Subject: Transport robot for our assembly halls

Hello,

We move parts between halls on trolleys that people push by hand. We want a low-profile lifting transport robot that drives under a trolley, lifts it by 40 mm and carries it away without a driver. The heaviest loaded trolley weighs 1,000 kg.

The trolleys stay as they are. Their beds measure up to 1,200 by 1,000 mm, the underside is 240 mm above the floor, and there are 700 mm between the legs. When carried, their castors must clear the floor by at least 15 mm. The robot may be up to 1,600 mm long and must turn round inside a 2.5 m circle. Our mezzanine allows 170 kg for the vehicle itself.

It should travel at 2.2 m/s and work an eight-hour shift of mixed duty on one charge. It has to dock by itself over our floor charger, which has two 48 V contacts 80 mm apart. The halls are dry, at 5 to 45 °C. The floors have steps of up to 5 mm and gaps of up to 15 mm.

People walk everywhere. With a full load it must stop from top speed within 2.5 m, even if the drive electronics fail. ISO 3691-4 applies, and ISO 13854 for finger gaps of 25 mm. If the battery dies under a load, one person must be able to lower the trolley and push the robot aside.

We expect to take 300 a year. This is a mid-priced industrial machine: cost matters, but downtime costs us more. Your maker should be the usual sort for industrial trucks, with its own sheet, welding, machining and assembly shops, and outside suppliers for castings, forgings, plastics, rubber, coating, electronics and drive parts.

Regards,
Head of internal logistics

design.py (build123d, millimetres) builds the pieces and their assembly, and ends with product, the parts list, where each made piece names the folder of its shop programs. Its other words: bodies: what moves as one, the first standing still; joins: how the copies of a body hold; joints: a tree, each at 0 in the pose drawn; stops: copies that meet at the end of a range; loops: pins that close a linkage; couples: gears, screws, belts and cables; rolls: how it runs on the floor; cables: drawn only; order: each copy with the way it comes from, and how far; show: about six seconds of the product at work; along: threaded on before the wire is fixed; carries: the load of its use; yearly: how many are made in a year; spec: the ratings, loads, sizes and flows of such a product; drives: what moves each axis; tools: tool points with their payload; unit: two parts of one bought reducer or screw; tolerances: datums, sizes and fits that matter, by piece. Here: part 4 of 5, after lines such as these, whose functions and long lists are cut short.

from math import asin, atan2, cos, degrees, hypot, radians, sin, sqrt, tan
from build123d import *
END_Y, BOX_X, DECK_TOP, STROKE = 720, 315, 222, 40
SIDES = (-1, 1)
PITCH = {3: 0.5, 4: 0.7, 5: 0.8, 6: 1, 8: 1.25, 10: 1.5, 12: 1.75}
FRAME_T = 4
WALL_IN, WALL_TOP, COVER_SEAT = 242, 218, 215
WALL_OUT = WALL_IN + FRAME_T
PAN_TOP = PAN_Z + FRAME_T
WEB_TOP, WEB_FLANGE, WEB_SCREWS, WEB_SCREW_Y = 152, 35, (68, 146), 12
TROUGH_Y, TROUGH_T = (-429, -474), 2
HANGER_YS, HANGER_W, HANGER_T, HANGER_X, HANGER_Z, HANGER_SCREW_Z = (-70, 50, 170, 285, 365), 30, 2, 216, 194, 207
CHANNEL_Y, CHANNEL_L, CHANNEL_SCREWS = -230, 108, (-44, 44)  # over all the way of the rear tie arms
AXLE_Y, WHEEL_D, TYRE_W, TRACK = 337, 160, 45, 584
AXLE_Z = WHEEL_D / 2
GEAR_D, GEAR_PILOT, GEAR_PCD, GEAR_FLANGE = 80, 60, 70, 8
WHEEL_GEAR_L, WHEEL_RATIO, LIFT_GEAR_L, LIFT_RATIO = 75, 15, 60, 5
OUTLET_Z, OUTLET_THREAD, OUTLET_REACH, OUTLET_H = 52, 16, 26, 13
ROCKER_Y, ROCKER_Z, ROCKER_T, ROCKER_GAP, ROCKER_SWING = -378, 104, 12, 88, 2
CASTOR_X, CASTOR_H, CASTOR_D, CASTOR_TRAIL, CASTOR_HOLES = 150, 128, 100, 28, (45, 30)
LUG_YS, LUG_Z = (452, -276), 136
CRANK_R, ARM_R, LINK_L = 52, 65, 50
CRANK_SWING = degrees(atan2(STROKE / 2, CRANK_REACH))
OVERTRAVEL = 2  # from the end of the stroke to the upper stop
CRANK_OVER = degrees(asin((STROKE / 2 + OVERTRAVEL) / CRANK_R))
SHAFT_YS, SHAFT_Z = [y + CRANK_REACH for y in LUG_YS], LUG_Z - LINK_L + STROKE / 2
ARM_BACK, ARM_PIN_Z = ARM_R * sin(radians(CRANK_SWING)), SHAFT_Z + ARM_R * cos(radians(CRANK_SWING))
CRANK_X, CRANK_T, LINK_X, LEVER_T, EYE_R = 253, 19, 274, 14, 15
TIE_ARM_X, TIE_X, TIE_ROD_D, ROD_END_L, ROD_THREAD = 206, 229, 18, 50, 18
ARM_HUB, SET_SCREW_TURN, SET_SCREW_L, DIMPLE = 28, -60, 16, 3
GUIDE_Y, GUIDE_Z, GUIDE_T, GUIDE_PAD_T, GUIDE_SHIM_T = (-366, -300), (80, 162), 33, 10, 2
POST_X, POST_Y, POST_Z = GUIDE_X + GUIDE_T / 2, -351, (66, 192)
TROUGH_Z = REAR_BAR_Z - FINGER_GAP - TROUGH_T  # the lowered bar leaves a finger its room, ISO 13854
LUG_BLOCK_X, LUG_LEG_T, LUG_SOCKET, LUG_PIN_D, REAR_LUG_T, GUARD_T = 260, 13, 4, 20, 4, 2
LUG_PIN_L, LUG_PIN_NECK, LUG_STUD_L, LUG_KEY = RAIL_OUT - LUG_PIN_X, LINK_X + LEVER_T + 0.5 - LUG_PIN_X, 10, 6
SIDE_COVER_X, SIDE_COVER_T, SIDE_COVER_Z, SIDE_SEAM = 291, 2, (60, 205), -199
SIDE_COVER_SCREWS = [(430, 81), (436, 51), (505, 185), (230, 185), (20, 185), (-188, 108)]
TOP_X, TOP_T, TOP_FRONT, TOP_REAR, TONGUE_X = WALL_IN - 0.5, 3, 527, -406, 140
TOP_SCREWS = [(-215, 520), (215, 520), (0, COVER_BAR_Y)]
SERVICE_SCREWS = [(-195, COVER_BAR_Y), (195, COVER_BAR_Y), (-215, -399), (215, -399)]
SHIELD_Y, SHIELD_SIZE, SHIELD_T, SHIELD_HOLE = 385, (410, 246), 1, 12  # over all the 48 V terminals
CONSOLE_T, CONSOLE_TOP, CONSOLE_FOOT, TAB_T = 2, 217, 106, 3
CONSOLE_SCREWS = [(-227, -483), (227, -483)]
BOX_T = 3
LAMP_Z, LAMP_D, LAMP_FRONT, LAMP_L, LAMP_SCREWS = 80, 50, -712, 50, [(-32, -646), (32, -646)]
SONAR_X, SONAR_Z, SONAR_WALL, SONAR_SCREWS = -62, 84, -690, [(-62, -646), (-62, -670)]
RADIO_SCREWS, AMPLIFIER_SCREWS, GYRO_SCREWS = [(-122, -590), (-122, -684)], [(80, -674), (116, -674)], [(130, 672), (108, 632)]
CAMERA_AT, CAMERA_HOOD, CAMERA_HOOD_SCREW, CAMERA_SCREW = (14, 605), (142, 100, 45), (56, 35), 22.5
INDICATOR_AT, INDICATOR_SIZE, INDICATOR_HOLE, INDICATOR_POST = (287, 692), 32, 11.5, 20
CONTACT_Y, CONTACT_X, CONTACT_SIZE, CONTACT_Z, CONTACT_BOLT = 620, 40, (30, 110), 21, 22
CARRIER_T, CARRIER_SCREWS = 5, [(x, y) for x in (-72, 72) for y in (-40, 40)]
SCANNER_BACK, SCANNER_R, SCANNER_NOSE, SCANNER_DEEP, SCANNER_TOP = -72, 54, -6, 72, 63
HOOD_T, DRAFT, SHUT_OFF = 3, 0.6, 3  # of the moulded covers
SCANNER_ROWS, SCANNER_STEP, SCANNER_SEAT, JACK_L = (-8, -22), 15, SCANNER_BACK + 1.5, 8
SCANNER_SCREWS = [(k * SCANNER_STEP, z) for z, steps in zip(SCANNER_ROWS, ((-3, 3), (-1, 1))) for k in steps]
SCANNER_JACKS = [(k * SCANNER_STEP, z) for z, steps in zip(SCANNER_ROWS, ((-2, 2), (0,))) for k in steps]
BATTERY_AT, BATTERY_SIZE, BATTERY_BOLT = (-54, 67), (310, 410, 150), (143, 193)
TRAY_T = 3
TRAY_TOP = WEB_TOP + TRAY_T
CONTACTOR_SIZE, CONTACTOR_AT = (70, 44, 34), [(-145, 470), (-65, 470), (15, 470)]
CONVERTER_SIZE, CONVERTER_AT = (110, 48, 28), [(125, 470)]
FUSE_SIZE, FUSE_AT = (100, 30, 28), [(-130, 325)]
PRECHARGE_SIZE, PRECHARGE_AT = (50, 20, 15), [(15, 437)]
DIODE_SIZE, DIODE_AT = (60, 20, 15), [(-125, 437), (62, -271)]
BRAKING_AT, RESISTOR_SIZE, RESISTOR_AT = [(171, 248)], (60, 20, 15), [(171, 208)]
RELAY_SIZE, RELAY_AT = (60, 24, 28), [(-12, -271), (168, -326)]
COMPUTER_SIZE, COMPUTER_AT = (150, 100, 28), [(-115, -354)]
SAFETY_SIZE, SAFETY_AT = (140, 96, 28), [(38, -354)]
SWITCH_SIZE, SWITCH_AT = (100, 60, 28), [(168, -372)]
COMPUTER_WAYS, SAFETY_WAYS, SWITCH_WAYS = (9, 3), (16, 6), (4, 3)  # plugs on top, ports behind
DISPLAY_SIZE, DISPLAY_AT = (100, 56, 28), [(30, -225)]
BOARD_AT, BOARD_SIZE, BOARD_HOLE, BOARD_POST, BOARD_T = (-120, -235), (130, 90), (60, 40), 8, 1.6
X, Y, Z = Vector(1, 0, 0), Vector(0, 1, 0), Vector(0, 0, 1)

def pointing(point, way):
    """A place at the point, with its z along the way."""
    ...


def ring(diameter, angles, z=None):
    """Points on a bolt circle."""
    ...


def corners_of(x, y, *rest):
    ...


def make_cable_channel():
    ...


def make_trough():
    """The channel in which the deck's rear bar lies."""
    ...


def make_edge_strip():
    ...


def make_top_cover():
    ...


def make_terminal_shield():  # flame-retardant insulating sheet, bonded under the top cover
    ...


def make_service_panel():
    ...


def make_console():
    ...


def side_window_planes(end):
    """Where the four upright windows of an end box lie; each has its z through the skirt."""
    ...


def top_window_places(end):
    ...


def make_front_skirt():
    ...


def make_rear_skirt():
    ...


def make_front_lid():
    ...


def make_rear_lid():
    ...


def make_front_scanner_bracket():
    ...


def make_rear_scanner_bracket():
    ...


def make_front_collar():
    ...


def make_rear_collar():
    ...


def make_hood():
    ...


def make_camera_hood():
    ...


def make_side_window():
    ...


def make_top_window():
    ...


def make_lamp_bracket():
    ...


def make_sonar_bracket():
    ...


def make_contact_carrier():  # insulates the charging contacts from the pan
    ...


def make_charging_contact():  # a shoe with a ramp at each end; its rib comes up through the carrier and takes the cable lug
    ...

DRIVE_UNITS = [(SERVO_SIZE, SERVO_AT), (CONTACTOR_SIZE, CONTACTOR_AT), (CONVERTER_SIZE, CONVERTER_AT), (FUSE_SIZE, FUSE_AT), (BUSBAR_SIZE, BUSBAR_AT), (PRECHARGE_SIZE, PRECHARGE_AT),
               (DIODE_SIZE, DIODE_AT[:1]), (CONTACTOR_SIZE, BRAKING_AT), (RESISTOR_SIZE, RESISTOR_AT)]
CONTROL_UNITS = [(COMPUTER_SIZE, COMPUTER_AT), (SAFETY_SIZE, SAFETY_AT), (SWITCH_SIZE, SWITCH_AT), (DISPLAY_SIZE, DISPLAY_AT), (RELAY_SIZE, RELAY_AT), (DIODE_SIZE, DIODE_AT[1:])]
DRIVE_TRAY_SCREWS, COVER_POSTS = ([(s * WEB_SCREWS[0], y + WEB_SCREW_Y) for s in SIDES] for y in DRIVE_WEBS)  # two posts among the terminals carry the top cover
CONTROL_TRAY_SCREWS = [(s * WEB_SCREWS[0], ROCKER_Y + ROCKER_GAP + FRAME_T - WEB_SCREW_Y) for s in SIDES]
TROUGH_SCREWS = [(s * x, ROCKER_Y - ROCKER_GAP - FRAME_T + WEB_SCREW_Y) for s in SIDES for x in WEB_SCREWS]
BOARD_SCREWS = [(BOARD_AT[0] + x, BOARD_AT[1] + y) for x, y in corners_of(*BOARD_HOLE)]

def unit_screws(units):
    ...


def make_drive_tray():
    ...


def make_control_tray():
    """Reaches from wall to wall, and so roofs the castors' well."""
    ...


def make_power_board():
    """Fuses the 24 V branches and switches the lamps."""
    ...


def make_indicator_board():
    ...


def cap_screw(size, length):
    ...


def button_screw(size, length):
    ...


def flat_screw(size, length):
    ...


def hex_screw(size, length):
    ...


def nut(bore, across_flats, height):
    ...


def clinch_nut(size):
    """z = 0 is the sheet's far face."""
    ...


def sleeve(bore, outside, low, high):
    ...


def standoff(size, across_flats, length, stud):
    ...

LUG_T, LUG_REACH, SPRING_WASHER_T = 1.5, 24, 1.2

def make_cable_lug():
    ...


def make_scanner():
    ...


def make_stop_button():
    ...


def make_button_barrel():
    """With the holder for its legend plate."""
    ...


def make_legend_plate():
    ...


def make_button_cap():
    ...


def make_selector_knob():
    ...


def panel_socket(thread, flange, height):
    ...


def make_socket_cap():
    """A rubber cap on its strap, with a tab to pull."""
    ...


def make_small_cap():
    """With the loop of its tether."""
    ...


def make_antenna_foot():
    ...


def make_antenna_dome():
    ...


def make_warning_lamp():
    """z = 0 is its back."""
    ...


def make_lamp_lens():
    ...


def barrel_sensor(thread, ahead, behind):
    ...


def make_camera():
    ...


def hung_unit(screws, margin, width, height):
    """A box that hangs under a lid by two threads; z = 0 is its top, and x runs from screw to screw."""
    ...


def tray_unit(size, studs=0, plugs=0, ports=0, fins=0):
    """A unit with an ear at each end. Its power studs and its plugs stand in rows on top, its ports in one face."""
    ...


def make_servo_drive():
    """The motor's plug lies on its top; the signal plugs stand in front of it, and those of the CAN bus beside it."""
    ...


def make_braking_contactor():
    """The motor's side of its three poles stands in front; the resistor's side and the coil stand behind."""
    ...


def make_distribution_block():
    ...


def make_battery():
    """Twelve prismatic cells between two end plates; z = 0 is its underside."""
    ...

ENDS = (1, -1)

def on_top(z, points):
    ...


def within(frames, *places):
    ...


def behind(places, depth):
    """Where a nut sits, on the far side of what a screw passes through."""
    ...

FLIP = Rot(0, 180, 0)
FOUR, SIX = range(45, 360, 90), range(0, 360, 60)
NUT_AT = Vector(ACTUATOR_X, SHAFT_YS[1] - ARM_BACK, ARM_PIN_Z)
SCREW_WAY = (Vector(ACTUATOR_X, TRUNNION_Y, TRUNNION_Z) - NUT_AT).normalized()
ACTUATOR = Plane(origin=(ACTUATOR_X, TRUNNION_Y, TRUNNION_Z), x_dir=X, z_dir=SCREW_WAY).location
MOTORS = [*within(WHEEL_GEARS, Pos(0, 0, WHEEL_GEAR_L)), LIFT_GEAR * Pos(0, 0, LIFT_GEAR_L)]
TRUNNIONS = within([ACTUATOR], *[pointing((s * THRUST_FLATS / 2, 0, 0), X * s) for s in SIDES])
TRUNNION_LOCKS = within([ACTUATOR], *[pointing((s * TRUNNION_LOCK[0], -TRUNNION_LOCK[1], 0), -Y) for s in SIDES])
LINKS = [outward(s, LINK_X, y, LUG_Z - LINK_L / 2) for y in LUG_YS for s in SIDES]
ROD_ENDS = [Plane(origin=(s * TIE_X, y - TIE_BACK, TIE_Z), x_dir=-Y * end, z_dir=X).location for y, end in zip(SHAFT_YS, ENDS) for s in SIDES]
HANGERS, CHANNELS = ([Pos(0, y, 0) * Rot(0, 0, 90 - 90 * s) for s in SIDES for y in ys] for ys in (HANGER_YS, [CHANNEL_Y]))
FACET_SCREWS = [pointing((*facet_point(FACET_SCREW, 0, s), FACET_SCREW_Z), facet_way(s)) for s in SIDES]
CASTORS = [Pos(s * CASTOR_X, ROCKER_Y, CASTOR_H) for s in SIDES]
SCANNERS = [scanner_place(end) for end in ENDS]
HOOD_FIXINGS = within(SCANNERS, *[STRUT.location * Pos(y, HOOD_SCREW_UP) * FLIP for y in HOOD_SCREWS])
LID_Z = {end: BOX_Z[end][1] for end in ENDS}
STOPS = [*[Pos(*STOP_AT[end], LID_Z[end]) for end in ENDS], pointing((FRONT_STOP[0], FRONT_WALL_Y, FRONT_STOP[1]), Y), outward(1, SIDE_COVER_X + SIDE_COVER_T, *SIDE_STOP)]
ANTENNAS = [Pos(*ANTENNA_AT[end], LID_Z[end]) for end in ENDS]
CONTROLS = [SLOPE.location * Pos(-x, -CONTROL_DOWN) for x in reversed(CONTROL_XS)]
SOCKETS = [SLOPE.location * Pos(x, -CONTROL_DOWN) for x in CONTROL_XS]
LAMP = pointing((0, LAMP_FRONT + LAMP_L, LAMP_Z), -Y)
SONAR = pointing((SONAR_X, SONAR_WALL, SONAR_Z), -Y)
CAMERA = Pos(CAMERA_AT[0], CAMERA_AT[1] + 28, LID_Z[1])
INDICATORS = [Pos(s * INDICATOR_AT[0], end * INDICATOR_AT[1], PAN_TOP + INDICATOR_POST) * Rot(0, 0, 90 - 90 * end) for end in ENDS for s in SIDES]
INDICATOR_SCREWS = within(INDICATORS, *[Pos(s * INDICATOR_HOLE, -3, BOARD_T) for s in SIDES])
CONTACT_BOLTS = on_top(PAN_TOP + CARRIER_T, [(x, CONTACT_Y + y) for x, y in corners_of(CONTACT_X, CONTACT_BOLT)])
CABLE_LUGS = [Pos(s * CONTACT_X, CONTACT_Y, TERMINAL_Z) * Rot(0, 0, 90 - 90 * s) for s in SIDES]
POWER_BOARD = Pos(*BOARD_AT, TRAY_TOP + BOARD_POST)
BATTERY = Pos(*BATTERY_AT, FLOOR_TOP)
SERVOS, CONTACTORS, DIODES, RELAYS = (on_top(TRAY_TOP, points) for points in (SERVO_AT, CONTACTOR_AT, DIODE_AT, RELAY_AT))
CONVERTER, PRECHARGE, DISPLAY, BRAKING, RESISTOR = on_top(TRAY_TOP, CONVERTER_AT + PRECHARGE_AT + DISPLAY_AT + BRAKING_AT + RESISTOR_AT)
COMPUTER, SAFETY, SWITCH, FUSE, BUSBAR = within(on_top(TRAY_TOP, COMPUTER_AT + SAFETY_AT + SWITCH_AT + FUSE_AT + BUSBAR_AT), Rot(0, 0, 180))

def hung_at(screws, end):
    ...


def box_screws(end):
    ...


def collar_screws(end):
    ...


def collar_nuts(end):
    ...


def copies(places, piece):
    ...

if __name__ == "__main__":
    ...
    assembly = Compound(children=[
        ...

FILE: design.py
        *copies(within(HANGERS, pointing((WALL_IN - HANGER_T, 0, HANGER_SCREW_Z), -X)), button_screw(4, 6)),  # Hanger screw
        *copies(CHANNELS, make_cable_channel()),  # Cable channel
        *copies(within(CHANNELS, *[pointing((WALL_IN - HANGER_T, y, HANGER_SCREW_Z), -X) for y in CHANNEL_SCREWS]), button_screw(4, 6)),  # Channel screw
        Location() * make_trough(),  # Trough-1
        *copies(on_top(TRAY_TOP, TROUGH_SCREWS), standoff(4, 7, TROUGH_Z - TRAY_TOP, 8)),  # Trough standoff
        *copies(on_top(TRAY_TOP, CONTROL_TRAY_SCREWS + COVER_POSTS), standoff(4, 7, COVER_SEAT - TRAY_TOP, 8)),  # Panel standoff
        *copies(behind(on_top(COVER_SEAT, SERVICE_SCREWS[2:] + CONSOLE_SCREWS), TROUGH_T), clinch_nut(4)),  # Trough nut
        *copies(on_top(TROUGH_Z + TROUGH_T, TROUGH_SCREWS), button_screw(4, 6)),  # Trough screw
        Pos(0, TOP_REAR - 0.5, COVER_SEAT) * make_edge_strip(),  # Edge strip-1
        Pos(0, 0, COVER_SEAT) * make_top_cover(),  # Top cover-1
        Pos(0, SHIELD_Y, COVER_SEAT - SHIELD_T) * make_terminal_shield(),  # Terminal shield-1
        Pos(0, 0, COVER_SEAT) * make_service_panel(),  # Service panel-1
        *copies(on_top(COVER_SEAT + TOP_T, TOP_SCREWS + SERVICE_SCREWS), button_screw(4, 8)),  # Top screw

        Location() * make_console(),  # Console-1
        *copies(on_top(CONSOLE_TOP, CONSOLE_SCREWS), button_screw(4, 8)),  # Console screw
        *copies(FACET_SCREWS, button_screw(4, 8)),  # Facet screw
        CONTROLS[0] * make_button_barrel(),  # Selector switch-1
        CONTROLS[1] * make_button_barrel(),  # Off switch-1
        CONTROLS[2] * make_button_barrel(),  # Reset switch-1
        *copies(CONTROLS, make_legend_plate()),  # Legend plate
        CONTROLS[0] * make_selector_knob(),  # Selector knob-1
        CONTROLS[1] * make_button_cap(),  # Off button-1
        CONTROLS[2] * make_button_cap(),  # Reset button-1
        *copies(within(CONTROLS + SOCKETS[1:], Pos(0, 0, -CONSOLE_T - 5)), nut(22, 26, 5)),  # Control nut
        SOCKETS[0] * panel_socket(16, 22, 12),  # Hand control socket-1
        SOCKETS[0] * make_small_cap(),  # Hand control socket cap-1
        *copies(SOCKETS[1:], panel_socket(22, 31, 7)),  # Service socket
        *copies(SOCKETS[1:], make_socket_cap()),  # Service socket cap

        Location() * make_front_skirt(),  # Front skirt-1
        Location() * make_rear_skirt(),  # Rear skirt-1
        Pos(0, 0, LID_Z[1] - BOX_T) * make_front_lid(),  # Front lid-1
        Pos(0, 0, LID_Z[-1] - BOX_T) * make_rear_lid(),  # Rear lid-1
        *copies(box_screws(1) + box_screws(-1), flat_screw(4, 8)),  # Skirt screw
        *copies([plane.location for end in ENDS for plane in side_window_planes(end)], make_side_window()),  # Side window
        *copies(top_window_places(1) + top_window_places(-1), make_top_window()),  # Top window
        SCANNERS[0] * make_front_scanner_bracket(),  # Front scanner bracket-1
        SCANNERS[1] * make_rear_scanner_bracket(),  # Rear scanner bracket-1
        *copies(SCANNERS, make_scanner()),  # Safety scanner
        *copies(within(SCANNERS, *[pointing((SCANNER_BACK - BOX_T, y, z), -X) for y, z in SCANNER_SCREWS]), hex_screw(5, 12)),  # Scanner screw
        *copies(within(SCANNERS, *[pointing((SCANNER_SEAT - JACK_L, y, z), -X) for y, z in SCANNER_JACKS]), hex_screw(5, JACK_L)),  # Scanner jack screw
        SCANNERS[0] * make_front_collar(),  # Front collar-1
        SCANNERS[1] * make_rear_collar(),  # Rear collar-1
        *copies(collar_screws(1) + collar_screws(-1), sleeve(5.3, 10, 0, 1)),  # Collar washer
        *copies(within(collar_screws(1) + collar_screws(-1), Pos(0, 0, 1)), button_screw(5, 10)),  # Collar screw
        *copies(collar_nuts(1) + collar_nuts(-1), clinch_nut(5)),  # Collar nut
        *copies(SCANNERS, make_hood()),  # Hood
        *copies(within(HOOD_FIXINGS, Pos(0, 0, BOX_T / 2)), button_screw(4, 8)),  # Hood screw
        *copies(within(HOOD_FIXINGS, Pos(0, 0, -BOX_T / 2)), sleeve(4, 5, -6, 0)),  # Hood insert
        *copies(STOPS, make_stop_button()),  # Emergency stop button
        *copies(ANTENNAS, make_antenna_foot()),  # Antenna foot
        *copies(ANTENNAS, make_antenna_dome()),  # Antenna dome
        *copies([place * Pos(0, 0, -t - 4) for place, t in zip([*STOPS, *ANTENNAS, SOCKETS[0]], (BOX_T, BOX_T, FRAME_T, SIDE_COVER_T, BOX_T, BOX_T, CONSOLE_T))], nut(16, 19, 4)),  # Panel nut
        Pos(0, 0, LID_Z[-1] - BOX_T) * make_lamp_bracket(),  # Lamp bracket-1
        LAMP * make_warning_lamp(),  # Warning lamp-1
        LAMP * sleeve(40, LAMP_D, LAMP_L - 3, LAMP_L),  # Warning lamp bezel-1
        LAMP * make_lamp_lens(),  # Warning lamp lens-1
        LAMP * Pos(0, 0, -BOX_T - 4) * nut(12, 17, 4),  # Lamp nut-1
        Pos(SONAR_X, 0, LID_Z[-1] - BOX_T) * make_sonar_bracket(),  # Sonar bracket-1
        SONAR * barrel_sensor(18, 20, 24),  # Ultrasonic sensor-1
        *copies(within([SONAR], Pos(0, 0, -BOX_T - 4), Pos()), nut(18, 24, 4)),  # Ultrasonic sensor nut
        hung_at(RADIO_SCREWS, -1) * hung_unit(RADIO_SCREWS, 8, 56, 26),  # Radio modem-1
        hung_at(AMPLIFIER_SCREWS, -1) * hung_unit(AMPLIFIER_SCREWS, 8, 36, 20),  # Audio amplifier-1
        hung_at(GYRO_SCREWS, 1) * hung_unit(GYRO_SCREWS, 8, 30, 16),  # Inertial sensor-1
        *copies(on_top(LID_Z[1], GYRO_SCREWS) + on_top(LID_Z[-1], LAMP_SCREWS + SONAR_SCREWS + RADIO_SCREWS + AMPLIFIER_SCREWS), flat_screw(4, 8)),  # Lid screw
        *copies(behind(on_top(LID_Z[-1], LAMP_SCREWS + SONAR_SCREWS), 2 * BOX_T), clinch_nut(4)),  # Bracket nut
        CAMERA * make_camera(),  # Depth camera-1
        *copies([CAMERA * Pos(s * CAMERA_SCREW, 0, -BOX_T) * FLIP for s in SIDES], cap_screw(3, 8)),  # Camera screw
        Pos(*CAMERA_AT, LID_Z[1]) * make_camera_hood(),  # Camera hood-1
        *copies(within([Pos(*CAMERA_AT, LID_Z[1])], *on_top(HOOD_T, corners_of(*CAMERA_HOOD_SCREW))), cap_screw(4, 8)),  # Camera hood screw
        *copies(behind(within([Pos(*CAMERA_AT, LID_Z[1])], *on_top(0, corners_of(*CAMERA_HOOD_SCREW))), BOX_T), clinch_nut(4)),  # Lid nut
        *copies(INDICATORS, make_indicator_board()),  # Indicator board
        *copies(within(INDICATOR_SCREWS, Pos(0, 0, -BOARD_T - INDICATOR_POST)), standoff(3, 5.5, INDICATOR_POST, 6)),  # Indicator standoff
        *copies(INDICATOR_SCREWS + within([POWER_BOARD], *on_top(BOARD_T, corners_of(*BOARD_HOLE))), cap_screw(3, 6)),  # Board screw

        Pos(0, CONTACT_Y, PAN_TOP) * make_contact_carrier(),  # Contact carrier-1
        *copies([Pos(x, CONTACT_Y + y, PAN_TOP + CARRIER_T) for x, y in CARRIER_SCREWS], button_screw(4, 10)),  # Carrier screw
        *copies([Pos(s * CONTACT_X, CONTACT_Y, CONTACT_Z) for s in SIDES], make_charging_contact()),  # Charging contact
        *copies(within(CONTACT_BOLTS, Pos(0, 0, 1)), cap_screw(5, 14)),  # Contact bolt
        *copies(CONTACT_BOLTS, sleeve(5.3, 10, 0, 1)),  # Contact washer
        *copies(CABLE_LUGS, make_cable_lug()),  # Cable lug
        *copies(within(CABLE_LUGS, Pos(0, 0, LUG_T)), sleeve(5.3, 11, 0, SPRING_WASHER_T)),  # Terminal washer
        *copies(within(CABLE_LUGS, Pos(0, 0, LUG_T + SPRING_WASHER_T)), cap_screw(5, 12)),  # Terminal screw
        BATTERY * make_battery(),  # Battery-1
        *copies(within([BATTERY], *on_top(12, corners_of(*BATTERY_BOLT))), cap_screw(6, 20)),  # Battery screw
        *copies(behind(within([BATTERY], *on_top(0, corners_of(*BATTERY_BOLT))), FRAME_T), clinch_nut(6)),  # Battery nut
        Pos(0, 0, WEB_TOP) * make_drive_tray(),  # Drive tray-1
        Pos(0, 0, WEB_TOP) * make_control_tray(),  # Control tray-1
        *copies(on_top(TRAY_TOP, DRIVE_TRAY_SCREWS), button_screw(4, 8)),  # Tray screw
        *copies(SERVOS, make_servo_drive()),  # Servo drive
        *copies(CONTACTORS, tray_unit(CONTACTOR_SIZE, 2, 1)),  # Contactor
        CONVERTER * tray_unit(CONVERTER_SIZE, 2, 1),  # DC converter-1
        FUSE * tray_unit(FUSE_SIZE, 2),  # Main fuse-1
        BUSBAR * make_distribution_block(),  # Distribution block-1
        PRECHARGE * tray_unit(PRECHARGE_SIZE, 0, 2),  # Precharge resistor-1
        *copies(DIODES, tray_unit(DIODE_SIZE, 0, 3)),  # Diode module
        BRAKING * make_braking_contactor(),  # Braking contactor-1
        RESISTOR * tray_unit(RESISTOR_SIZE, 0, 3),  # Braking resistor-1
        *copies(RELAYS, tray_unit(RELAY_SIZE, 0, 2)),  # Brake relay
        COMPUTER * tray_unit(COMPUTER_SIZE, 0, *COMPUTER_WAYS, 9),  # Computer-1
        SAFETY * tray_unit(SAFETY_SIZE, 0, *SAFETY_WAYS),  # Safety controller-1
        SWITCH * tray_unit(SWITCH_SIZE, 0, *SWITCH_WAYS),  # Ethernet switch-1
        DISPLAY * tray_unit(DISPLAY_SIZE, 0, 1),  # Status display-1
        *copies(on_top(TRAY_TOP + 4, unit_screws(DRIVE_UNITS + CONTROL_UNITS)), cap_screw(4, 10)),  # Unit screw
        *copies(behind(on_top(TRAY_TOP, unit_screws(DRIVE_UNITS + CONTROL_UNITS)), TRAY_T), clinch_nut(4)),  # Tray nut
        POWER_BOARD * make_power_board(),  # Power board-1
        *copies(on_top(TRAY_TOP, BOARD_SCREWS), standoff(3, 5.5, BOARD_POST, 6)),  # Board standoff
    ])


# ---------------------------------------------------------------- the product
def named(kind, first=1, last=None, step=1):
    return [f"{kind}-{n}" for n in range(first, (last or first) + 1, step)]


def share(k, *kinds):
    """The copies of set k, counted from 0: a kind alone has one copy in a set, (kind, n) has n."""
    sets = [kind if isinstance(kind, tuple) else (kind, 1) for kind in kinds]
    return [name for kind, n in sets for name in named(kind, k * n + 1, (k + 1) * n)]


def xyz(point):
    return [round(c, 4) + 0.0 for c in Vector(point)]


def at(place, *point):
    return (place * Pos(*point)).position


def way(place, *direction):
    """A direction of the place; its z, if none is given."""
    return at(place, *(direction or (0, 0, 1))) - place.position


def thread(size, start, end, male=False, pitch=None):
    return {"male": male, "d": size, "pitch": pitch or PITCH[size], "from": xyz(start), "to": xyz(end)}


def stud(size, top, bottom, pitch=None):
    return [thread(size, (0, 0, top), (0, 0, bottom), True, pitch)]


def bores(size, points, facing, depth, pitch=None):
    return [thread(size, p, Vector(p) - facing * depth, pitch=pitch) for p in points]


def made(material, finish, *names, **more):
    return {name: {"folder": name.lower().replace(" ", "_"), "material": material, "finish": finish, **more} for name in names}


def standard(name, *names, finish="zinc steel"):
    return {piece: {"bought": name, **({"finish": finish} if finish else {})} for piece in names}


def unit(name, material, finish, grams, **more):
    return {"bought": name, "material": material, "finish": finish, "grams": grams, **more}


def panel_nut(size, pitch, height, grams):
    return unit(f"panel nut M{size} x {pitch}", "brass", "nickel", grams, threads=bores(size, [(0, 0, height)], Z, height, pitch))


def pillar(size, length, stud_length, grams):
    threads = stud(size, 0, -stud_length) + bores(size, [(0, 0, length)], Z, min(2 * size, length - 1))
    return unit(f"hexagon standoff M{size} x {length}, male and female", "steel", "zinc steel", grams, threads=threads)


def hung(name, screws, grams):
    half = (Vector(screws[1]) - Vector(screws[0])).length / 2
    return unit(name, "aluminium", "black paint", grams, threads=bores(4, [(s * half, 0, 0) for s in SIDES], Z, 7))


ORANGE, GREY, SILVER, WHITE, BLACK = "#e8901e paint", "#a9abad paint", "#bcbec0 paint", "#e6e7e8 paint", "black plastic"
STEEL, SHEET, BAR, ALLOY = "mild steel S235", "aluminium 5052-H32", "steel C45", "aluminium 6061-T6"
MOTOR = "frameless torque motor 85 x 23, bore 51, 2.4 N m, 48 V, 4000 rpm, Hall sensors"
BRAKE, ENCODER = "spring-applied brake 4 N m with steel friction flange, 24 V 20 W, bore 14", "magnetic safety encoder, ring and two-channel reader 32, bore 12 with keyway"
WHEEL_GEARBOX, LIFT_GEARBOX = f"planetary gearbox 80, {WHEEL_RATIO}:1, splined output shaft, 120 N m", f"planetary gearbox 80, {LIFT_RATIO}:1, hollow output, 110 N m"
BALL_SCREW, CASTOR, ROD_END = "ball screw and nut 20 x 5, 15.2 kN", "twin-wheel swivel castor 100, 400 kg", "female rod end M12"
SELECTOR, OFF_BUTTON, RESET_BUTTON = "selector switch 22 mm, 24 V 2 A", "red push button 22 mm, 24 V 2 A", "blue push button 22 mm, 24 V 2 A"
ANTENNA, TYRE = "WLAN dome antenna 2.4 and 5 GHz", "press-on drive tyre 160 x 45 x 134, cast polyurethane 93 Shore A on a steel band, 500 kg at 10 km/h"
HUB_UNIT, SHAFT_UNIT = "double-row angular contact ball bearing 3210-2RS, 50 x 90 x 30.2", "maintenance-free spherical plain bearing GE 30 C, 30 x 47 x 22"
WARNING_LAMP, HAND_SOCKET, SERVICE_SOCKET = "blue LED warning spot 24 V 6 W", "8-pole panel socket for the hand control", "service socket 22 mm, RJ45 or USB, with cap"
GEARBOX_THREADS = bores(6, ring(GEAR_PCD, FOUR, 0), -Z, 14)

PIECES = {
    **made(STEEL, ORANGE, "Floor pan", "Side wall", "Cross web", "Front wall", "Front pan", "Rear pan", "Stringer", "Belly plate", "Guide pad", "Console tab", "Cover bar", "Console",
           "Front skirt", "Rear skirt", "Front lid", "Rear lid", "Front scanner bracket", "Rear scanner bracket"),
    **made("structural steel S355", ORANGE, "Shaft housing"),
    **made(SHEET, ORANGE, "Top cover", "Trough"),
    **made(SHEET, GREY, "Left side cover", "Right side cover"),
    **made(SHEET, WHITE, "Lift panel", "Lift guard", "Clamp plate"),
    **made(SHEET, "aluminium", "Drive tray", "Control tray", "Encoder plate", "Rail strip", "Guide shim"),
    **made("structural steel S355", SILVER, "Left rail", "Right rail", "Rear bar", "Front member"),
    **made("structural steel S355", "dark grey paint", "Rear lug"),
    **made("structural steel S355", "zinc steel", "Drive plate", "Rocker", "Crank", "Lift link", "Drive arm", "Tie arm", "Stop washer"),
    **made(STEEL, "zinc steel", "Lamp bracket", "Sonar bracket", "Rocker lug", "Cable hanger", "Cable channel", "Slot shutter", "Crank washer"),
    **made(BAR, "blackened steel", "Stub axle", "Rotor shaft", "Lift shaft", "Nut block", "Hub spacer", "Thrust spacer"),
    **made(BAR, "zinc steel", "Tie rod", "Rest pin"),
    **made("alloy steel 42CrMo4", "blackened steel", "Rocker pin", "Tie pin", "Lug pin"),
    **made("alloy steel 42CrMo4", "steel", "Guide post"),
    **made("alloy steel 42CrMo4", "zinc steel", "Front lug pin", threads=stud(8, -2, -LUG_STUD_L)),
    **made(BAR, "blackened steel", "Wheel rim"),
    **made(BAR, "zinc steel", "Wheel disc"),
    **made(ALLOY, "aluminium", "Motor housing", "End shield", "Thrust housing", "Speaker ring", "Left rear lug block", "Right rear lug block"),
    **made(ALLOY, "aluminium", "Left front lug block", threads=bores(8, [(LUG_YS[0], LUG_Z, 0)], Z, LUG_LEG_T - LUG_SOCKET)),
    **made(ALLOY, "aluminium", "Right front lug block", threads=bores(8, [(LUG_YS[0], LUG_Z, 0)], -Z, LUG_LEG_T - LUG_SOCKET)),
    **made(ALLOY, "black anodised", "Guide block"),
    **made("rubber NBR", "black rubber", "Load pad"),
    **made("phenolic laminate", BLACK, "Contact carrier"),
    **made("rubber EPDM", "black rubber", "Edge strip"),
    **made("PC-ABS", BLACK, "Hood", "Front collar", "Rear collar", "Camera hood", "Motor cover"),
    **made("PC", "#b4b8c6 frosted plastic", "Service panel"),
    **made("acrylic", "#e4e4e4 plastic", "Side window", "Top window"),
    **made("PC V0", BLACK, "Terminal shield"),
    **made("brass C360", "silver", "Charging contact"),
    **made("FR4", "green", "Power board", "Indicator board"),

    # Screws in the motors, the wheels, the rocker, the lift and the deck are set with medium thread lock.
    **standard("ISO4762 M3x6", "Board screw"), **standard("ISO4762 M3x10", "Reader screw"), **standard("ISO4762 M4x8", "Camera hood screw"), **standard("ISO4762 M4x10", "Unit screw"),
    **standard("ISO4762 M4x5", "Keeper screw"), **standard("ISO4762 M4x55", "Brake screw"), **standard("ISO4762 M5x12", "Terminal screw"), **standard("ISO4762 M5x14", "Contact bolt"),
    **standard("ISO4762 M5x16", "Motor screw"),
    **standard("ISO4762 M6x16", "Stop washer screw"), **standard("ISO4762 M6x20", "Ball nut screw", "Battery screw"), **standard("ISO4762 M6x25", "Wheel gearbox screw", "Post screw"),
    **standard("ISO4762 M6x40", "Lug pin screw"), **standard("ISO4762 M6x65", "Lift gearbox screw"), **standard("ISO4762 M8x12", "Stub axle screw"),
    **standard("ISO4762 M8x16", "Castor screw"), **standard("ISO4762 M8x20", "Drive plate screw"), **standard("ISO4762 M8x35", "Guide screw"), **standard("ISO4762 M5x55", "Rest pin screw"),
    **standard("ISO7380 M4x6", "Hanger screw", "Channel screw", "Trough screw", "Motor cover screw"), **standard("ISO7380 M4x10", "Carrier screw"), **standard("ISO7380 M4x8", "Top screw", finish="blackened steel"),
    **standard("ISO7380 M4x8", "Console screw", "Cover bar screw", "Tray screw", "Facet screw", "Side cover screw", "Lift panel screw", "Shutter screw", "Hood screw", "Pad screw"),
    **standard("ISO7380 M5x6", "Blanking screw"), **standard("ISO7380 M5x10", "Collar screw", "Guard screw"), **standard("ISO4017 M5x12", "Scanner screw"), **standard("ISO4762 M3x8", "Camera screw"),
    **standard("ISO7380 M6x25", "Rear lug screw"), **standard("ISO7380 M8x12", "Member screw"), **standard("ISO7380 M8x20", "Front lug screw"),
    **standard("ISO7380 M10x25", "Crank screw"),
    **standard("ISO10642 M4x8", "Strip screw", "Skirt screw", "Lid screw"), **standard("ISO10642 M4x20", "Shield screw"), **standard("ISO10642 M4x30", "Speaker screw"),
    **standard("ISO10642 M5x16", "Wheel screw"),
    **standard("ISO4026 M3x5", "Encoder set screw"), **standard("ISO4017 M5x8", "Scanner jack screw"), **standard("ISO4026 M6x12", "Trunnion set screw"),
    **standard("INSERT M4x6", "Hood insert", finish=None),
    **standard("CLINCH M4", "Tray nut", "Trough nut", "Tab nut", "Lid nut", "Bracket nut"), **standard("CLINCH M5", "Collar nut"), **standard("CLINCH M6", "Battery nut"),
    **standard("ISO4035 M12", "Tie rod nut"), **standard("ISO7089 M5", "Collar washer", "Contact washer"),
    **standard("ISO2338 6x14", "Drive dowel"), **standard("ISO2338 8x40", "Guide dowel"), **standard("FOOT 20x4", "Rocker buffer", finish=None),
    **standard("BEARING 6003", "Motor bearing inner ring", "Motor bearing outer ring", finish=None),

    "Crank pin": unit("hardened and ground shaft 16 f7 x 35, chamfered", "hardened steel", "steel", 55),
    "Arm set screw": unit("set screw with dog point ISO 4028 M6 x 16", "hardened steel", "blackened steel", 2.5, threads=stud(6, 0, 3.25 - SET_SCREW_L)),
    "Drive plate nut": unit("self-clinching nut M8", "steel", "zinc steel", 3.6, threads=bores(8, [(0, 0, 5.5)], Z, 6.4)),
    "Terminal washer": unit("conical spring washer DIN 6796 M5, pressed flat", "spring steel", "zinc steel", 0.7),
    "Tie pin shim": unit("shim ring DIN 988 12 x 18 x 1", "steel", "steel", 1.1),
    "Trunnion pin": unit("hardened pull dowel 12 h6 x 30", "hardened steel", "steel", 24),
    "Hub cap": unit("ribbed push-in plug 26 x 6", "LDPE", BLACK, 1.3),
    "Cable lug": unit("tube cable lug 10 mm2, M5", "tinned copper", "tin", 5),
    "Screw lock nut": unit("self-locking bearing nut M15 x 1", "steel", "steel", 19, threads=bores(15, [(0, 0, 8)], Z, 8, 1)),
    "Rocker circlip": unit("circlip DIN 471 for a shaft of 20", "spring steel", "blackened steel", 1.3),
    "Hub circlip": unit("circlip DIN 471 for a shaft of 50", "spring steel", "blackened steel", 10),
    "Tie pin circlip": unit("circlip DIN 471 for a shaft of 12", "spring steel", "blackened steel", 0.5),
    "Motor key": unit("parallel key DIN 6885 A 5 x 5 x 16", "steel C45", "steel", 2.9),
    "Ball screw key": unit("parallel key DIN 6885 A 4 x 4 x 16", "steel C45", "steel", 1.9),
    "Encoder key": unit("parallel key DIN 6885 A 4 x 4 x 12", "steel C45", "steel", 1.4),
    "Tyre": unit(TYRE, "cast polyurethane", "#7d4f1d plastic", 268),
    "Tyre band": unit(TYRE, "steel", "blackened steel", 415),
    "Rocker bush": unit("flanged composite bush 20 x 23 x 21.5", "steel-backed bronze with PTFE", "bronze", 20),
    "Shaft bearing inner ring": unit(SHAFT_UNIT, "bearing steel", "chrome", 85),
    "Shaft bearing outer ring": unit(SHAFT_UNIT, "steel with PTFE lining", "steel", 75),
    "Trunnion bush": unit("flanged composite bush 12 x 14 x 9", "steel-backed bronze with PTFE", "bronze", 4),
    "Link bush": unit("wrapped bush 16 x 18 x 12", "steel-backed bronze with PTFE", "bronze", 5),
    "Drive arm bush": unit("wrapped bush 16 x 18 x 12", "steel-backed bronze with PTFE", "bronze", 5),
    "Guide bush": unit("wrapped bush 16 x 18 x 20", "steel-backed bronze with PTFE", "bronze", 8),
    "Hub bearing inner ring": unit(HUB_UNIT, "bearing steel", "steel", 250),
    "Hub bearing outer ring": unit(HUB_UNIT, "bearing steel", "steel", 430),
    "Thrust bearing inner ring": unit("angular contact ball bearing 7302 B, 15 x 42 x 13", "bearing steel", "steel", 25),
    "Thrust bearing outer ring": unit("angular contact ball bearing 7302 B, 15 x 42 x 13", "bearing steel", "steel", 58),
    "Grommet": unit("rubber grommet 22 x 30 x 4", "rubber EPDM", "black rubber", 5),
    "Web grommet": unit("rubber grommet 16 x 24 x 4", "rubber EPDM", "black rubber", 3.5),
    "Web plug": unit("closed rubber grommet 24 x 4", "rubber EPDM", "black rubber", 4),
    "Wall grommet": unit("rubber grommet 5 x 10 x 4", "rubber EPDM", "black rubber", 0.8),
    "Lid grommet": unit("rubber grommet 10 x 16 x 3", "rubber EPDM", "black rubber", 1.5),
    "Rod end": unit(ROD_END, "steel", "zinc steel", 81, threads=bores(12, [(ROD_END_L, 0, 0)], X, 22)),
    "Rod end ball": unit(ROD_END, "bearing steel", "chrome", 26),
    "Castor plate": unit(CASTOR, "steel", "zinc steel", 620),
    "Castor fork": unit(CASTOR, "steel", "zinc steel", 720),
    "Castor wheel": unit(CASTOR, "polyurethane on aluminium", "#7d4f1d plastic", 760),
    "Cover standoff": pillar(4, SIDE_COVER_X - WALL_OUT, 6, 15),
    "Trough standoff": pillar(4, TROUGH_Z - TRAY_TOP, 8, 2.4),
    "Panel standoff": pillar(4, COVER_SEAT - TRAY_TOP, 8, 20),
    "Indicator standoff": pillar(3, INDICATOR_POST, 6, 4),
    "Board standoff": pillar(3, BOARD_POST, 6, 1.6),

    "Motor stator": unit(MOTOR, "laminated silicon steel", "steel", 291),
    "Motor windings": unit(MOTOR, "copper, potted", "copper", 170),
    "Motor rotor": unit(MOTOR, "steel ring with neodymium magnets", "nickel", 191),
    "Motor lead outlet": unit("swivelling elbow cable gland M16 x 1.5 for three cores of 6 mm2 and a signal lead", "zinc", "nickel", 55, threads=stud(OUTLET_THREAD, 0, -8, 1.5)),
    "Brake": unit(BRAKE, "steel", "blackened steel", 1080),
    "Brake disc": unit(BRAKE, "steel with friction lining", "dark grey paint", 80),
    "Encoder ring": unit(ENCODER, "stainless steel", "steel", 30, threads=bores(3, [(-11, 0, 14)], -X, 5)),
    "Encoder reader": unit(ENCODER, "zinc", "nickel", 32),
    "Wheel gearbox case": unit(WHEEL_GEARBOX, "steel", "blackened steel", 1500, threads=GEARBOX_THREADS),
    "Wheel gearbox sun": unit(WHEEL_GEARBOX, "case-hardened steel", "steel", 90),
    "Wheel gearbox output": unit(WHEEL_GEARBOX, "case-hardened steel", "steel", 760),
    "Lift gearbox case": unit(LIFT_GEARBOX, "steel", "blackened steel", 1250, threads=GEARBOX_THREADS),
    "Lift gearbox sun": unit(LIFT_GEARBOX, "case-hardened steel", "steel", 75),
    "Lift gearbox output": unit(LIFT_GEARBOX, "case-hardened steel", "steel", 320),
    "Ball screw": unit(BALL_SCREW, "hardened steel", "steel", 450, threads=stud(15, 46, 36, 1)),
    "Ball nut": unit(BALL_SCREW, "hardened steel", "steel", 338),

    "Battery": unit("lithium-ion battery 48 V 120 Ah with BMS, thermistors, cut-off and lifting straps", "lithium-ion cells in a steel case", "#3a3d42 paint", 32000),
    "Servo drive": unit("servo drive 48 V, 30 A, 75 A peak, with keyed 75 A motor plug, CAN, safe torque off and brake output", "aluminium", "black paint", 290),
    "Contactor": unit("contactor 48 V 150 A with mirror contact, coil 24 V", "PBT", BLACK, 190),
    "Braking contactor": unit("contactor with three break contacts of 25 A and mirror contact, coil 24 V 3 W", "PBT", BLACK, 180),
    "Braking resistor": unit("aluminium-housed braking resistor, 3 x 0.22 ohm in star, 50 W", "aluminium", "aluminium", 35),
    "DC converter": unit("DC converter 48 V to 24 V, 240 W, fused", "aluminium", "aluminium", 300),
    "Main fuse": unit("fuse holder with fuse 58 V 80 A", "PA66", BLACK, 70),
    "Precharge resistor": unit("aluminium-housed resistor 47 ohm 25 W", "aluminium", "aluminium", 16),
    "Distribution block": unit("two-pole distribution block 48 V 150 A with three fuses of 50 A", "PA66 and copper", "grey plastic", 160),
    "Diode module": unit("diode module 60 V 10 A, two fused inputs and one output", "aluminium", "black paint", 40),
    "Brake relay": unit("safety relay 24 V 6 A with two force-guided contacts", "PC", "#e8d018 plastic", 60),
    "Computer": unit("fanless vehicle computer 24 V 35 W with WLAN, Ethernet and two CAN ports", "aluminium", "#9a9ca0 paint", 750),
    "Safety controller": unit("safety controller with two-axis speed monitor, 24 V 5 W", "PC", "#e8d018 plastic", 300),
    "Ethernet switch": unit("Ethernet switch, 8 ports, 24 V 4 W", "aluminium", "#2f4f86 paint", 200),
    "Status display": unit("status display 24 V 2 W", "ABS", "dark grey plastic", 140),
    "Safety scanner": unit("safety laser scanner 275 degrees with Ethernet data output, 24 V 7 W", "aluminium", BLACK, 1150, threads=bores(5, [(SCANNER_SEAT, y, z) for y, z in SCANNER_SCREWS], -X, 10)),
    "Depth camera": unit("depth camera 90 x 26 x 25, USB 5 V 3 W", "aluminium", "dark grey paint", 75, threads=bores(3, [(s * CAMERA_SCREW, 0, 0) for s in SIDES], -Z, 6)),
    "Radio modem": hung("WLAN client 24 V 4 W", RADIO_SCREWS, 210),
    "Audio amplifier": hung("audio amplifier 24 V, 2 x 10 W", AMPLIFIER_SCREWS, 50),
    "Inertial sensor": hung("inertial sensor with CAN, 24 V 0.5 W", GYRO_SCREWS, 40),
    "Speaker": unit("sealed loudspeaker 78 mm, 8 ohm 10 W", "ABS", BLACK, 160),
    "Lift sensor": unit("inductive sensor M12 x 1, 24 V", "brass", "nickel", 22, threads=stud(12, 5.5, -30, 1)),
    "Lift sensor nut": panel_nut(12, 1, 4, 4),
    "Ultrasonic sensor": unit("ultrasonic sensor M18 x 1, 24 V", "brass", "nickel", 35, threads=stud(18, 20, -24, 1)),
    "Ultrasonic sensor nut": panel_nut(18, 1, 4, 8),
    "Warning lamp": unit(WARNING_LAMP, "aluminium", "aluminium", 150, threads=stud(12, 0, -14, 1)),
    "Warning lamp bezel": unit(WARNING_LAMP, "PC", "#232a66 plastic", 3),
    "Warning lamp lens": unit(WARNING_LAMP, "PC", "#d5e2ff plastic", 5),
    "Lamp nut": panel_nut(12, 1, 4, 4),
    "Emergency stop button": unit("emergency stop button 16 mm, 2 NC, 24 V 2 A", "PA66", "#c8502a plastic", 22, threads=stud(16, 0, -14, 1)),
    "Antenna foot": unit(ANTENNA, "zinc", "black paint", 45, threads=stud(16, 0, -14, 1)),
    "Antenna dome": unit(ANTENNA, "ASA", "white plastic", 20),
    "Panel nut": panel_nut(16, 1, 4, 4),
    **{f"{kind} switch": unit(name, "PA66", BLACK, 26, threads=stud(22, 0, -16, 1)) for kind, name in (("Selector", SELECTOR), ("Off", OFF_BUTTON), ("Reset", RESET_BUTTON))},
    "Legend plate": unit("self-adhesive legend plate 27 x 12", "aluminium", "aluminium", 0.7),
    "Selector knob": unit(SELECTOR, "PA66", BLACK, 5),
    "Off button": unit(OFF_BUTTON, "PC", "#c8502a plastic", 3),
    "Reset button": unit(RESET_BUTTON, "PC", "#2f6fd0 plastic", 3),
    "Control nut": panel_nut(22, 1, 5, 8),
    "Hand control socket": unit(HAND_SOCKET, "brass", "nickel", 30, threads=stud(16, 0, -14, 1) + stud(16, 12, 4, 1)),
    "Hand control socket cap": unit("screw cap M16 x 1 for a socket, with tether", "PA66", BLACK, 3, threads=bores(16, [(0, 0, 7)], -Z, 5, 1)),
    "Service socket": unit(SERVICE_SOCKET, "PA66", "nickel", 22, threads=stud(22, 0, -14, 1)),
    "Service socket cap": unit(SERVICE_SOCKET, "TPE", BLACK, 5),
}

MOTOR_CASE = ("Motor housing", "Motor stator", "Motor windings", ("Motor bearing outer ring", 2), "End shield", ("Shield screw", 4), "Brake", "Encoder plate", ("Brake screw", 3),
              "Encoder reader", ("Reader screw", 2), "Motor cover", ("Motor cover screw", 2), "Motor lead outlet", ("Motor screw", 4))
MOTOR_ROTOR = ("Motor rotor", "Rotor shaft", ("Motor bearing inner ring", 2), ("Motor key", 2), "Brake disc", "Encoder key", "Encoder ring", "Encoder set screw")
WHEEL = ("Wheel rim", "Tyre", "Tyre band", "Hub bearing outer ring", "Hub spacer", "Wheel disc", ("Wheel screw", 6), "Hub cap", "Wheel gearbox output")
LIFT_SHAFT = ("Lift shaft", *[(kind, 2) for kind in ("Shaft bearing inner ring", "Crank", "Crank washer", "Crank screw", "Crank pin", "Tie arm", "Arm set screw", "Rod end ball", "Tie pin", "Tie pin shim", "Tie pin circlip")])
HANDS, PLACES = ("left", "right"), ("front", "rear")
CORNERS = [f"{place} {hand}" for place in PLACES for hand in HANDS]
LUG_BLOCKS = [f"{hand.title()} {place} lug block-1" for place in PLACES for hand in HANDS]

BODIES = {
    "frame": ["Floor pan-1"],
    "deck": LUG_BLOCKS + share(0, "Left rail", "Right rail", "Rear bar", "Front member", ("Member screw", 6), ("Rail strip", 2), ("Load pad", 4), ("Pad screw", 16), ("Strip screw", 8), ("Front lug screw", 4),
                               ("Rear lug", 2), ("Lift guard", 2), ("Clamp plate", 2), ("Rear lug screw", 8), ("Guard screw", 2), ("Front lug pin", 2), ("Lug pin", 2), ("Lug pin screw", 2),
                               ("Slot shutter", 2), ("Shutter screw", 4), ("Guide post", 2), ("Post screw", 2), ("Stop washer", 2), ("Stop washer screw", 2)),
    "front shaft": share(0, *LIFT_SHAFT),
    "rear shaft": share(1, *LIFT_SHAFT) + share(0, ("Drive arm", 2), ("Drive arm bush", 2)) + named("Arm set screw", 5, 6),
    **{f"{corner} link": share(k, "Lift link", ("Link bush", 2)) for k, corner in enumerate(CORNERS)},
    **{f"{hand} tie rod": share(k, "Tie rod") + named("Rod end", k + 1, 4, 2) + named("Tie rod nut", k + 1, 4, 2) for k, hand in enumerate(HANDS)},
    "actuator": share(2, *MOTOR_CASE) + share(0, "Thrust housing", ("Thrust bearing outer ring", 2), "Thrust spacer", "Lift gearbox case", ("Lift gearbox screw", 4), ("Trunnion pin", 2), ("Trunnion set screw", 2)),
    "ball nut": share(0, "Ball nut", "Nut block", ("Ball nut screw", 6)),
    "ball screw": share(0, "Ball screw", "Ball screw key", "Screw lock nut", ("Thrust bearing inner ring", 2), "Lift gearbox output"),
    "lift rotor": share(2, *MOTOR_ROTOR) + ["Lift gearbox sun-1"],
    **{f"{hand} wheel": share(k, *WHEEL) for k, hand in enumerate(HANDS)},
    **{f"{hand} rotor": share(k, *MOTOR_ROTOR, "Wheel gearbox sun") for k, hand in enumerate(HANDS)},
    "rocker": share(0, "Rocker", ("Rocker lug", 2), ("Rocker bush", 2), ("Castor plate", 2), ("Castor screw", 8)),
    **{f"{hand} castor": share(k, "Castor fork") for k, hand in enumerate(HANDS)},
    **{f"{hand} castor wheel": share(k, "Castor wheel") for k, hand in enumerate(HANDS)},
}


def joint(name, kind, on, moves, point, axis, span=None, **more):
    return {"name": name, "type": kind, "on": on, "moves": moves, "at": xyz(point), "axis": xyz(axis), **({"range": span} if span else {}), **more}

def pin(first, second, point):
    return {"between": [first, second], "at": xyz(point), "axis": xyz(X)}


NUT_TRAVEL, SHAFT_TURN = ARM_BACK + ARM_R * sin(radians(CRANK_OVER)), CRANK_SWING + CRANK_OVER + 0.1
JOINTS = [
    joint("lift", "slide", "frame", "deck", (0, POST_Y, GUIDE_Z[1]), Z, [0, STROKE + OVERTRAVEL]),
    *[joint(f"{place} shaft", "hinge", "frame", f"{place} shaft", (0, y, SHAFT_Z), X, [-SHAFT_TURN, 0]) for place, y in zip(PLACES, SHAFT_YS)],
    *[joint(f"{corner} link", "hinge", "deck", f"{corner} link", at(link, 0, LINK_L / 2, LEVER_T / 2), X, [-5, 1.5]) for corner, link in zip(CORNERS, LINKS)],
    *[joint(f"{hand} tie rod", "hinge", "rear shaft", f"{hand} tie rod", eye.position, X, [0, SHAFT_TURN]) for hand, eye in zip(HANDS, ROD_ENDS[2:])],
    joint("trunnion", "hinge", "frame", "actuator", ACTUATOR.position, X, [-5.5, 0]),
    joint("ball nut", "slide", "actuator", "ball nut", NUT_AT, SCREW_WAY, [0, NUT_TRAVEL]),
    joint("ball screw", "hinge", "actuator", "ball screw", ACTUATOR.position, SCREW_WAY),
    joint("lift rotor", "hinge", "actuator", "lift rotor", MOTORS[2].position, SCREW_WAY),
    *[joint(f"{hand} wheel", "hinge", "frame", f"{hand} wheel", (s * TRACK / 2, AXLE_Y, AXLE_Z), -X) for hand, s in zip(HANDS, SIDES)],
    *[joint(f"{hand} rotor", "hinge", "frame", f"{hand} rotor", motor.position, -X) for hand, motor in zip(HANDS, MOTORS)],
    joint("rocker", "hinge", "frame", "rocker", (0, ROCKER_Y, ROCKER_Z), Y, [-ROCKER_SWING, ROCKER_SWING], holds_by="load"),
    *[joint(f"{hand} castor", "hinge", "rocker", f"{hand} castor", at(castor, 0, 0, -12), Z) for hand, castor in zip(HANDS, CASTORS)],
    *[joint(f"{hand} castor wheel", "hinge", f"{hand} castor", f"{hand} castor wheel", at(castor, 0, -CASTOR_TRAIL, CASTOR_D / 2 - CASTOR_H), -X) for hand, castor in zip(HANDS, CASTORS)],
]
LOOPS = [
    *[pin(f"{corner} link", f"{corner.split()[0]} shaft", at(link, 0, -LINK_L / 2, LEVER_T / 2)) for corner, link in zip(CORNERS, LINKS)],
    *[pin(f"{hand} tie rod", "front shaft", eye.position) for hand, eye in zip(HANDS, ROD_ENDS)],
    pin("ball nut", "rear shaft", NUT_AT),
]


def joined(how, firsts, seconds):
    """Joins in pairs; a single second copy takes all the firsts."""
    return [[first, seconds[k * len(seconds) // len(firsts)], how] for k, first in enumerate(firsts)]


SWITCHES = share(0, "Selector switch", "Off switch", "Reset switch")
WALLS, HOUSING_COPIES, ROTOR_SHAFTS = named("Side wall", 1, 2), named("Motor housing", 1, 3), named("Rotor shaft", 1, 3)
DRIVE_TRAY_NUTS = named("Tray nut", 1, len(unit_screws(DRIVE_UNITS)))
CONTROL_TRAY_NUTS = named("Tray nut", len(DRIVE_TRAY_NUTS) + 1, len(unit_screws(DRIVE_UNITS + CONTROL_UNITS)))
JOINS = [
    *[[other, wall, "weld"] for wall in WALLS for other in share(0, "Floor pan", ("Cross web", 4), "Front wall", "Front pan", "Rear pan")],
    *[[other, stringer, "weld"] for stringer in named("Stringer", 1, 2) for other in ("Floor pan-1", "Cross web-1", "Cross web-3")],
    *joined("weld", named("Cross web", 1, 3, 2), ["Floor pan-1"]), ["Front wall-1", "Front pan-1", "weld"],
    *joined("weld", named("Guide pad", 1, 2), WALLS), *joined("weld", named("Console tab", 1, 2), WALLS), *joined("weld", named("Shaft housing", 1, 4), WALLS * 2),
    *joined("weld", ["Floor pan-1", "Front pan-1"], ["Belly plate-1"]), *joined("weld", named("Rocker lug", 1, 2), ["Rocker-1"]),
    *[[f"{end} {other}-1", f"{end} lid-1", "weld"] for end in ("Front", "Rear") for other in ("skirt", "scanner bracket")],
    *joined("weld", ["Left rail-1", "Right rail-1"], ["Rear bar-1"]),
    *joined("glue", named("Motor stator", 1, 3), HOUSING_COPIES), *joined("glue", named("Motor rotor", 1, 3), ROTOR_SHAFTS),
    *joined("glue", named("Load pad", 1, 4), named("Rail strip", 1, 2)), ["Terminal shield-1", "Top cover-1", "glue"],
    *joined("glue", named("Side window", 1, 8), ["Front skirt-1", "Rear skirt-1"]), *joined("glue", named("Top window", 1, 4), ["Front lid-1", "Rear lid-1"]),
    *joined("glue", named("Rocker buffer", 1, 4), ["Cross web-4", "Cross web-3"] * 2), ["Edge strip-1", "Trough-1", "glue"], *joined("glue", named("Legend plate", 1, 3), SWITCHES),
    *joined("press", named("Motor bearing outer ring", 1, 6, 2), HOUSING_COPIES),
    *joined("press", named("Motor bearing inner ring", 1, 6), ROTOR_SHAFTS), *joined("press", named("Hub bearing outer ring", 1, 2), named("Wheel rim", 1, 2)),
    *joined("press", named("Hub cap", 1, 2), named("Wheel disc", 1, 2)), *joined("press", named("Tyre band", 1, 2), named("Wheel rim", 1, 2)),
    *joined("press", named("Drive dowel", 1, 4), named("Drive plate", 1, 2)), *joined("press", named("Crank pin", 1, 4), named("Crank", 1, 4)),
    *joined("press", named("Rocker bush", 1, 2), named("Rocker lug", 1, 2)), *joined("press", named("Shaft bearing outer ring", 1, 4), named("Shaft housing", 1, 4)),
    *joined("press", named("Trunnion bush", 1, 2), named("Stringer", 1, 2)), *joined("press", named("Link bush", 1, 8), named("Lift link", 1, 4)),
    *joined("press", named("Drive arm bush", 1, 2), named("Drive arm", 1, 2)), *joined("press", named("Guide bush", 1, 4), named("Guide block", 1, 2)),
    *joined("press", named("Guide dowel", 1, 4), named("Guide block", 1, 2)), *joined("press", named("Hood insert", 1, 4), named("Hood", 1, 2)),
    *joined("press", DRIVE_TRAY_NUTS, ["Drive tray-1"]), *joined("press", CONTROL_TRAY_NUTS, ["Control tray-1"]), *joined("press", named("Trough nut", 1, 4), ["Trough-1"]),
    *joined("press", named("Tab nut", 1, 2), named("Console tab", 1, 2)), *joined("press", named("Lid nut", 1, 4), ["Front lid-1"]), *joined("press", named("Battery nut", 1, 4), ["Floor pan-1"]),
    *joined("press", named("Bracket nut", 1, 4), ["Lamp bracket-1", "Sonar bracket-1"]), *joined("press", named("Drive plate nut", 1, 8), WALLS),
    *joined("press", named("Collar nut", 1, 4), ["Front scanner bracket-1"]), *joined("press", named("Collar nut", 5, 6), ["Rear scanner bracket-1"]),
    *joined("snap", named("Hub circlip", 1, 2), named("Stub axle", 1, 2)), *joined("snap", named("Tie pin circlip", 1, 4), named("Tie pin", 1, 4)), ["Rocker circlip-1", "Rocker pin-1", "snap"],
    *joined("snap", named("Grommet", 1, 2), ["Front wall-1"]), *joined("snap", named("Web grommet", 1, 2), ["Cross web-4"]), *joined("snap", named("Web plug", 1, 2), ["Cross web-3"]),
    ["Wall grommet-1", "Side wall-2", "snap"], ["Lid grommet-1", "Front lid-1", "snap"],
]


# ---------------------------------------------------------------- order of assembly
def put(what, side=None, travel=60):
    """A step; what is a copy, a group or a list of copies."""
    return {"put": [what] if isinstance(what, str) else what, **({"from": xyz(side), "travel": travel} if side is not None else {})}


def put_by(what, *moves):
    return {"put": [what] if isinstance(what, str) else what, "path": [xyz(move) for move in moves]}


def each(names, places, travel=60):
    """A step for each copy, along its own z."""
    return [put(name, way(place), travel) for name, place in zip(names, places)]


def group(name, *steps):
    return {"group": name, "steps": list(steps)}


def geared_motor_steps(k):
    """Builds motor k aside and puts it on its gearbox."""
    back, up, one = way(MOTORS[k]), way(MOTORS[k], 0, 1, 0), lambda *kinds: share(k, *kinds)
    return [
        group(f"rotor {k + 1}", put(one("Rotor shaft")), put(one("Motor rotor"), back, 120),
              put(share(2 * k + 1, "Motor bearing inner ring", "Motor bearing outer ring"), back, 90)),
        group(f"motor {k + 1}", put(one("Motor housing")), put(share(2 * k, "Motor bearing inner ring", "Motor bearing outer ring"), back, 70),
              put(one("Motor stator", "Motor windings"), back), put(f"@rotor {k + 1}", back, 110),
              put(one("End shield"), back, 90), put(one(("Shield screw", 4)), back, 30), put(one(("Motor key", 2)), up, 20), put(one("Brake", "Brake disc"), back, 70),
              put(one("Encoder plate"), back, 30), put(one(("Brake screw", 3)), back), put(one("Encoder key"), up, 20),
              put(one("Encoder ring", "Encoder reader"), back, 30), put(one("Encoder set screw"), way(MOTORS[k], -1, 0, 0), 20),
              put(one(("Reader screw", 2)), back, 20), put(one("Motor cover"), back, 80), put(one(("Motor cover screw", 2)), back, 30), put(one("Motor lead outlet"), up, 20)),
        put(f"@motor {k + 1}", back, 40), put(one(("Motor screw", 4)), -back, 20),
    ]


def wheel_drive_steps(k):
    out, one = X * SIDES[k], lambda *kinds: share(k, *kinds)
    return [
        group(f"drive {k + 1}", put(one("Wheel gearbox case", "Wheel gearbox sun", "Wheel gearbox output")), *geared_motor_steps(k),
              put(one("Drive plate"), out, 80), put(one(("Drive dowel", 2)), -out, 20), put(one("Stub axle"), out, 80), put(one(("Stub axle screw", 6), ("Wheel gearbox screw", 4)), out, 40)),
        put(f"@drive {k + 1}", out, 300), put(one(("Drive plate screw", 4)), out, 30),
        group(f"wheel {k + 1}", put(one("Wheel rim")), put(one("Tyre", "Tyre band"), -out, 50), put(one("Hub bearing inner ring", "Hub bearing outer ring"), out, 50)),
        put(f"@wheel {k + 1}", out, 70), put(one("Hub circlip"), out, 30), put(one("Hub spacer"), out, 30), put(one("Wheel disc"), out), put(one(("Wheel screw", 6)), out, 30), put(one("Hub cap"), out, 20),
    ]


def actuator_steps():
    back, up = SCREW_WAY, way(ACTUATOR, 0, 1, 0)
    return [
        group("lift gearmotor", put(share(0, "Lift gearbox case", "Lift gearbox sun", "Lift gearbox output")), *geared_motor_steps(2)),
        *[group(f"drive arm {k + 1}", put(share(k, "Drive arm")), put(share(k, "Drive arm bush"), X, 20)) for k in (0, 1)],
        group("actuator", put(["Ball screw-1", "Ball nut-1"]), put("Nut block-1", back, 230), put(named("Ball nut screw", 1, 6), -back, 30), put("Thrust housing-1", back, 100),
              *[put(share(k, "Thrust bearing inner ring", "Thrust bearing outer ring"), back, 70) for k in (0, 1)], put("Screw lock nut-1", back, 50), put("Thrust spacer-1", back, 50),
              put("Ball screw key-1", up, 10), put("@lift gearmotor", back, 40),
              put(named("Lift gearbox screw", 1, 4), -back, 220), put("@drive arm 1", -X, 20), put("@drive arm 2", X, 20)),
        put("Trunnion bush-1", X, 20), put("Trunnion bush-2", -X, 20), put("@actuator", Z, 200), *each(named("Trunnion pin", 1, 2), TRUNNIONS, 32),
        *each(named("Trunnion set screw", 1, 2), TRUNNION_LOCKS, 30),
    ]


def tie_rod_steps(k):
    out = X * SIDES[k]
    steps = [put(share(k, "Tie rod"))]
    for n, end in zip((k, k + 2), ENDS):
        steps += [put(share(n, "Tie rod nut"), Y * end, 40), put(share(n, "Rod end", "Rod end ball"), Y * end, 30), put(share(n, "Tie pin"), out, 50), put(share(n, "Tie pin shim"), -out, 30),
                  put(share(n, "Tie arm"), -out, 30), put(share(n, "Tie pin circlip"), -out, 10)]
    return [group(f"tie rod {k + 1}", *steps), put_by(f"@tie rod {k + 1}", -Y * 17, Z * 200)]


def shaft_bearing_step(n):
    return put(share(n, "Shaft bearing inner ring", "Shaft bearing outer ring"), X * SIDES[n % 2], 40)


def shaft_end_steps(n):
    out, one = X * SIDES[n % 2], lambda *kinds: share(n, *kinds)
    return [
        group(f"link {n + 1}", put(one("Lift link")), put(one(("Link bush", 2)), out, 20)),
        group(f"crank {n + 1}", put(one("Crank")), put(one("Crank pin"), out, 30), put(f"@link {n + 1}", out, 20)),
        put_by(f"@crank {n + 1}", out * (CRANK_T - 0.8), Z * 160), put(one("Crank washer"), out, 10), put(one("Crank screw"), out, 30),
    ]


def side_steps(k):
    out, one = X * SIDES[k], lambda *kinds: share(k, *kinds)
    count, cover = len(SIDE_COVER_SCREWS) + 1, ("Left side cover-1", "@right side cover")[k]
    return [
        group(f"guide {k + 1}", put(one("Guide block")), put(share(2 * k, "Guide bush"), -Z, 70), put(share(2 * k + 1, "Guide bush"), Z, 30), put(one(("Guide dowel", 2)), -out, 40), put(one("Guide shim"), -out, 15),
              put(one("Guide post"), Z, 110), put(one("Stop washer"), -Z, 20), put(one("Stop washer screw"), -Z, 20)),
        put_by(f"@guide {k + 1}", out * 10, Z * 170), put(one(("Guide screw", 3)), out), put(one("Speaker"), out), put(one("Speaker ring"), out), put(one(("Speaker screw", 5)), out, 35),
        put(one(("Cover standoff", count)), out, 80), put(cover, Z, 170), put(one("Lift panel"), Z, 170), put(one(("Side cover screw", count), ("Lift panel screw", 2)), out, 30),
        put(one("Rest pin"), out, 70), put(one("Rest pin screw"), out, 70),
    ]


def panel_steps(names, nut_name, place):
    """A unit from the face of its panel, and its nut from behind."""
    return [put(names, way(place)), put(nut_name, -way(place), 45)]
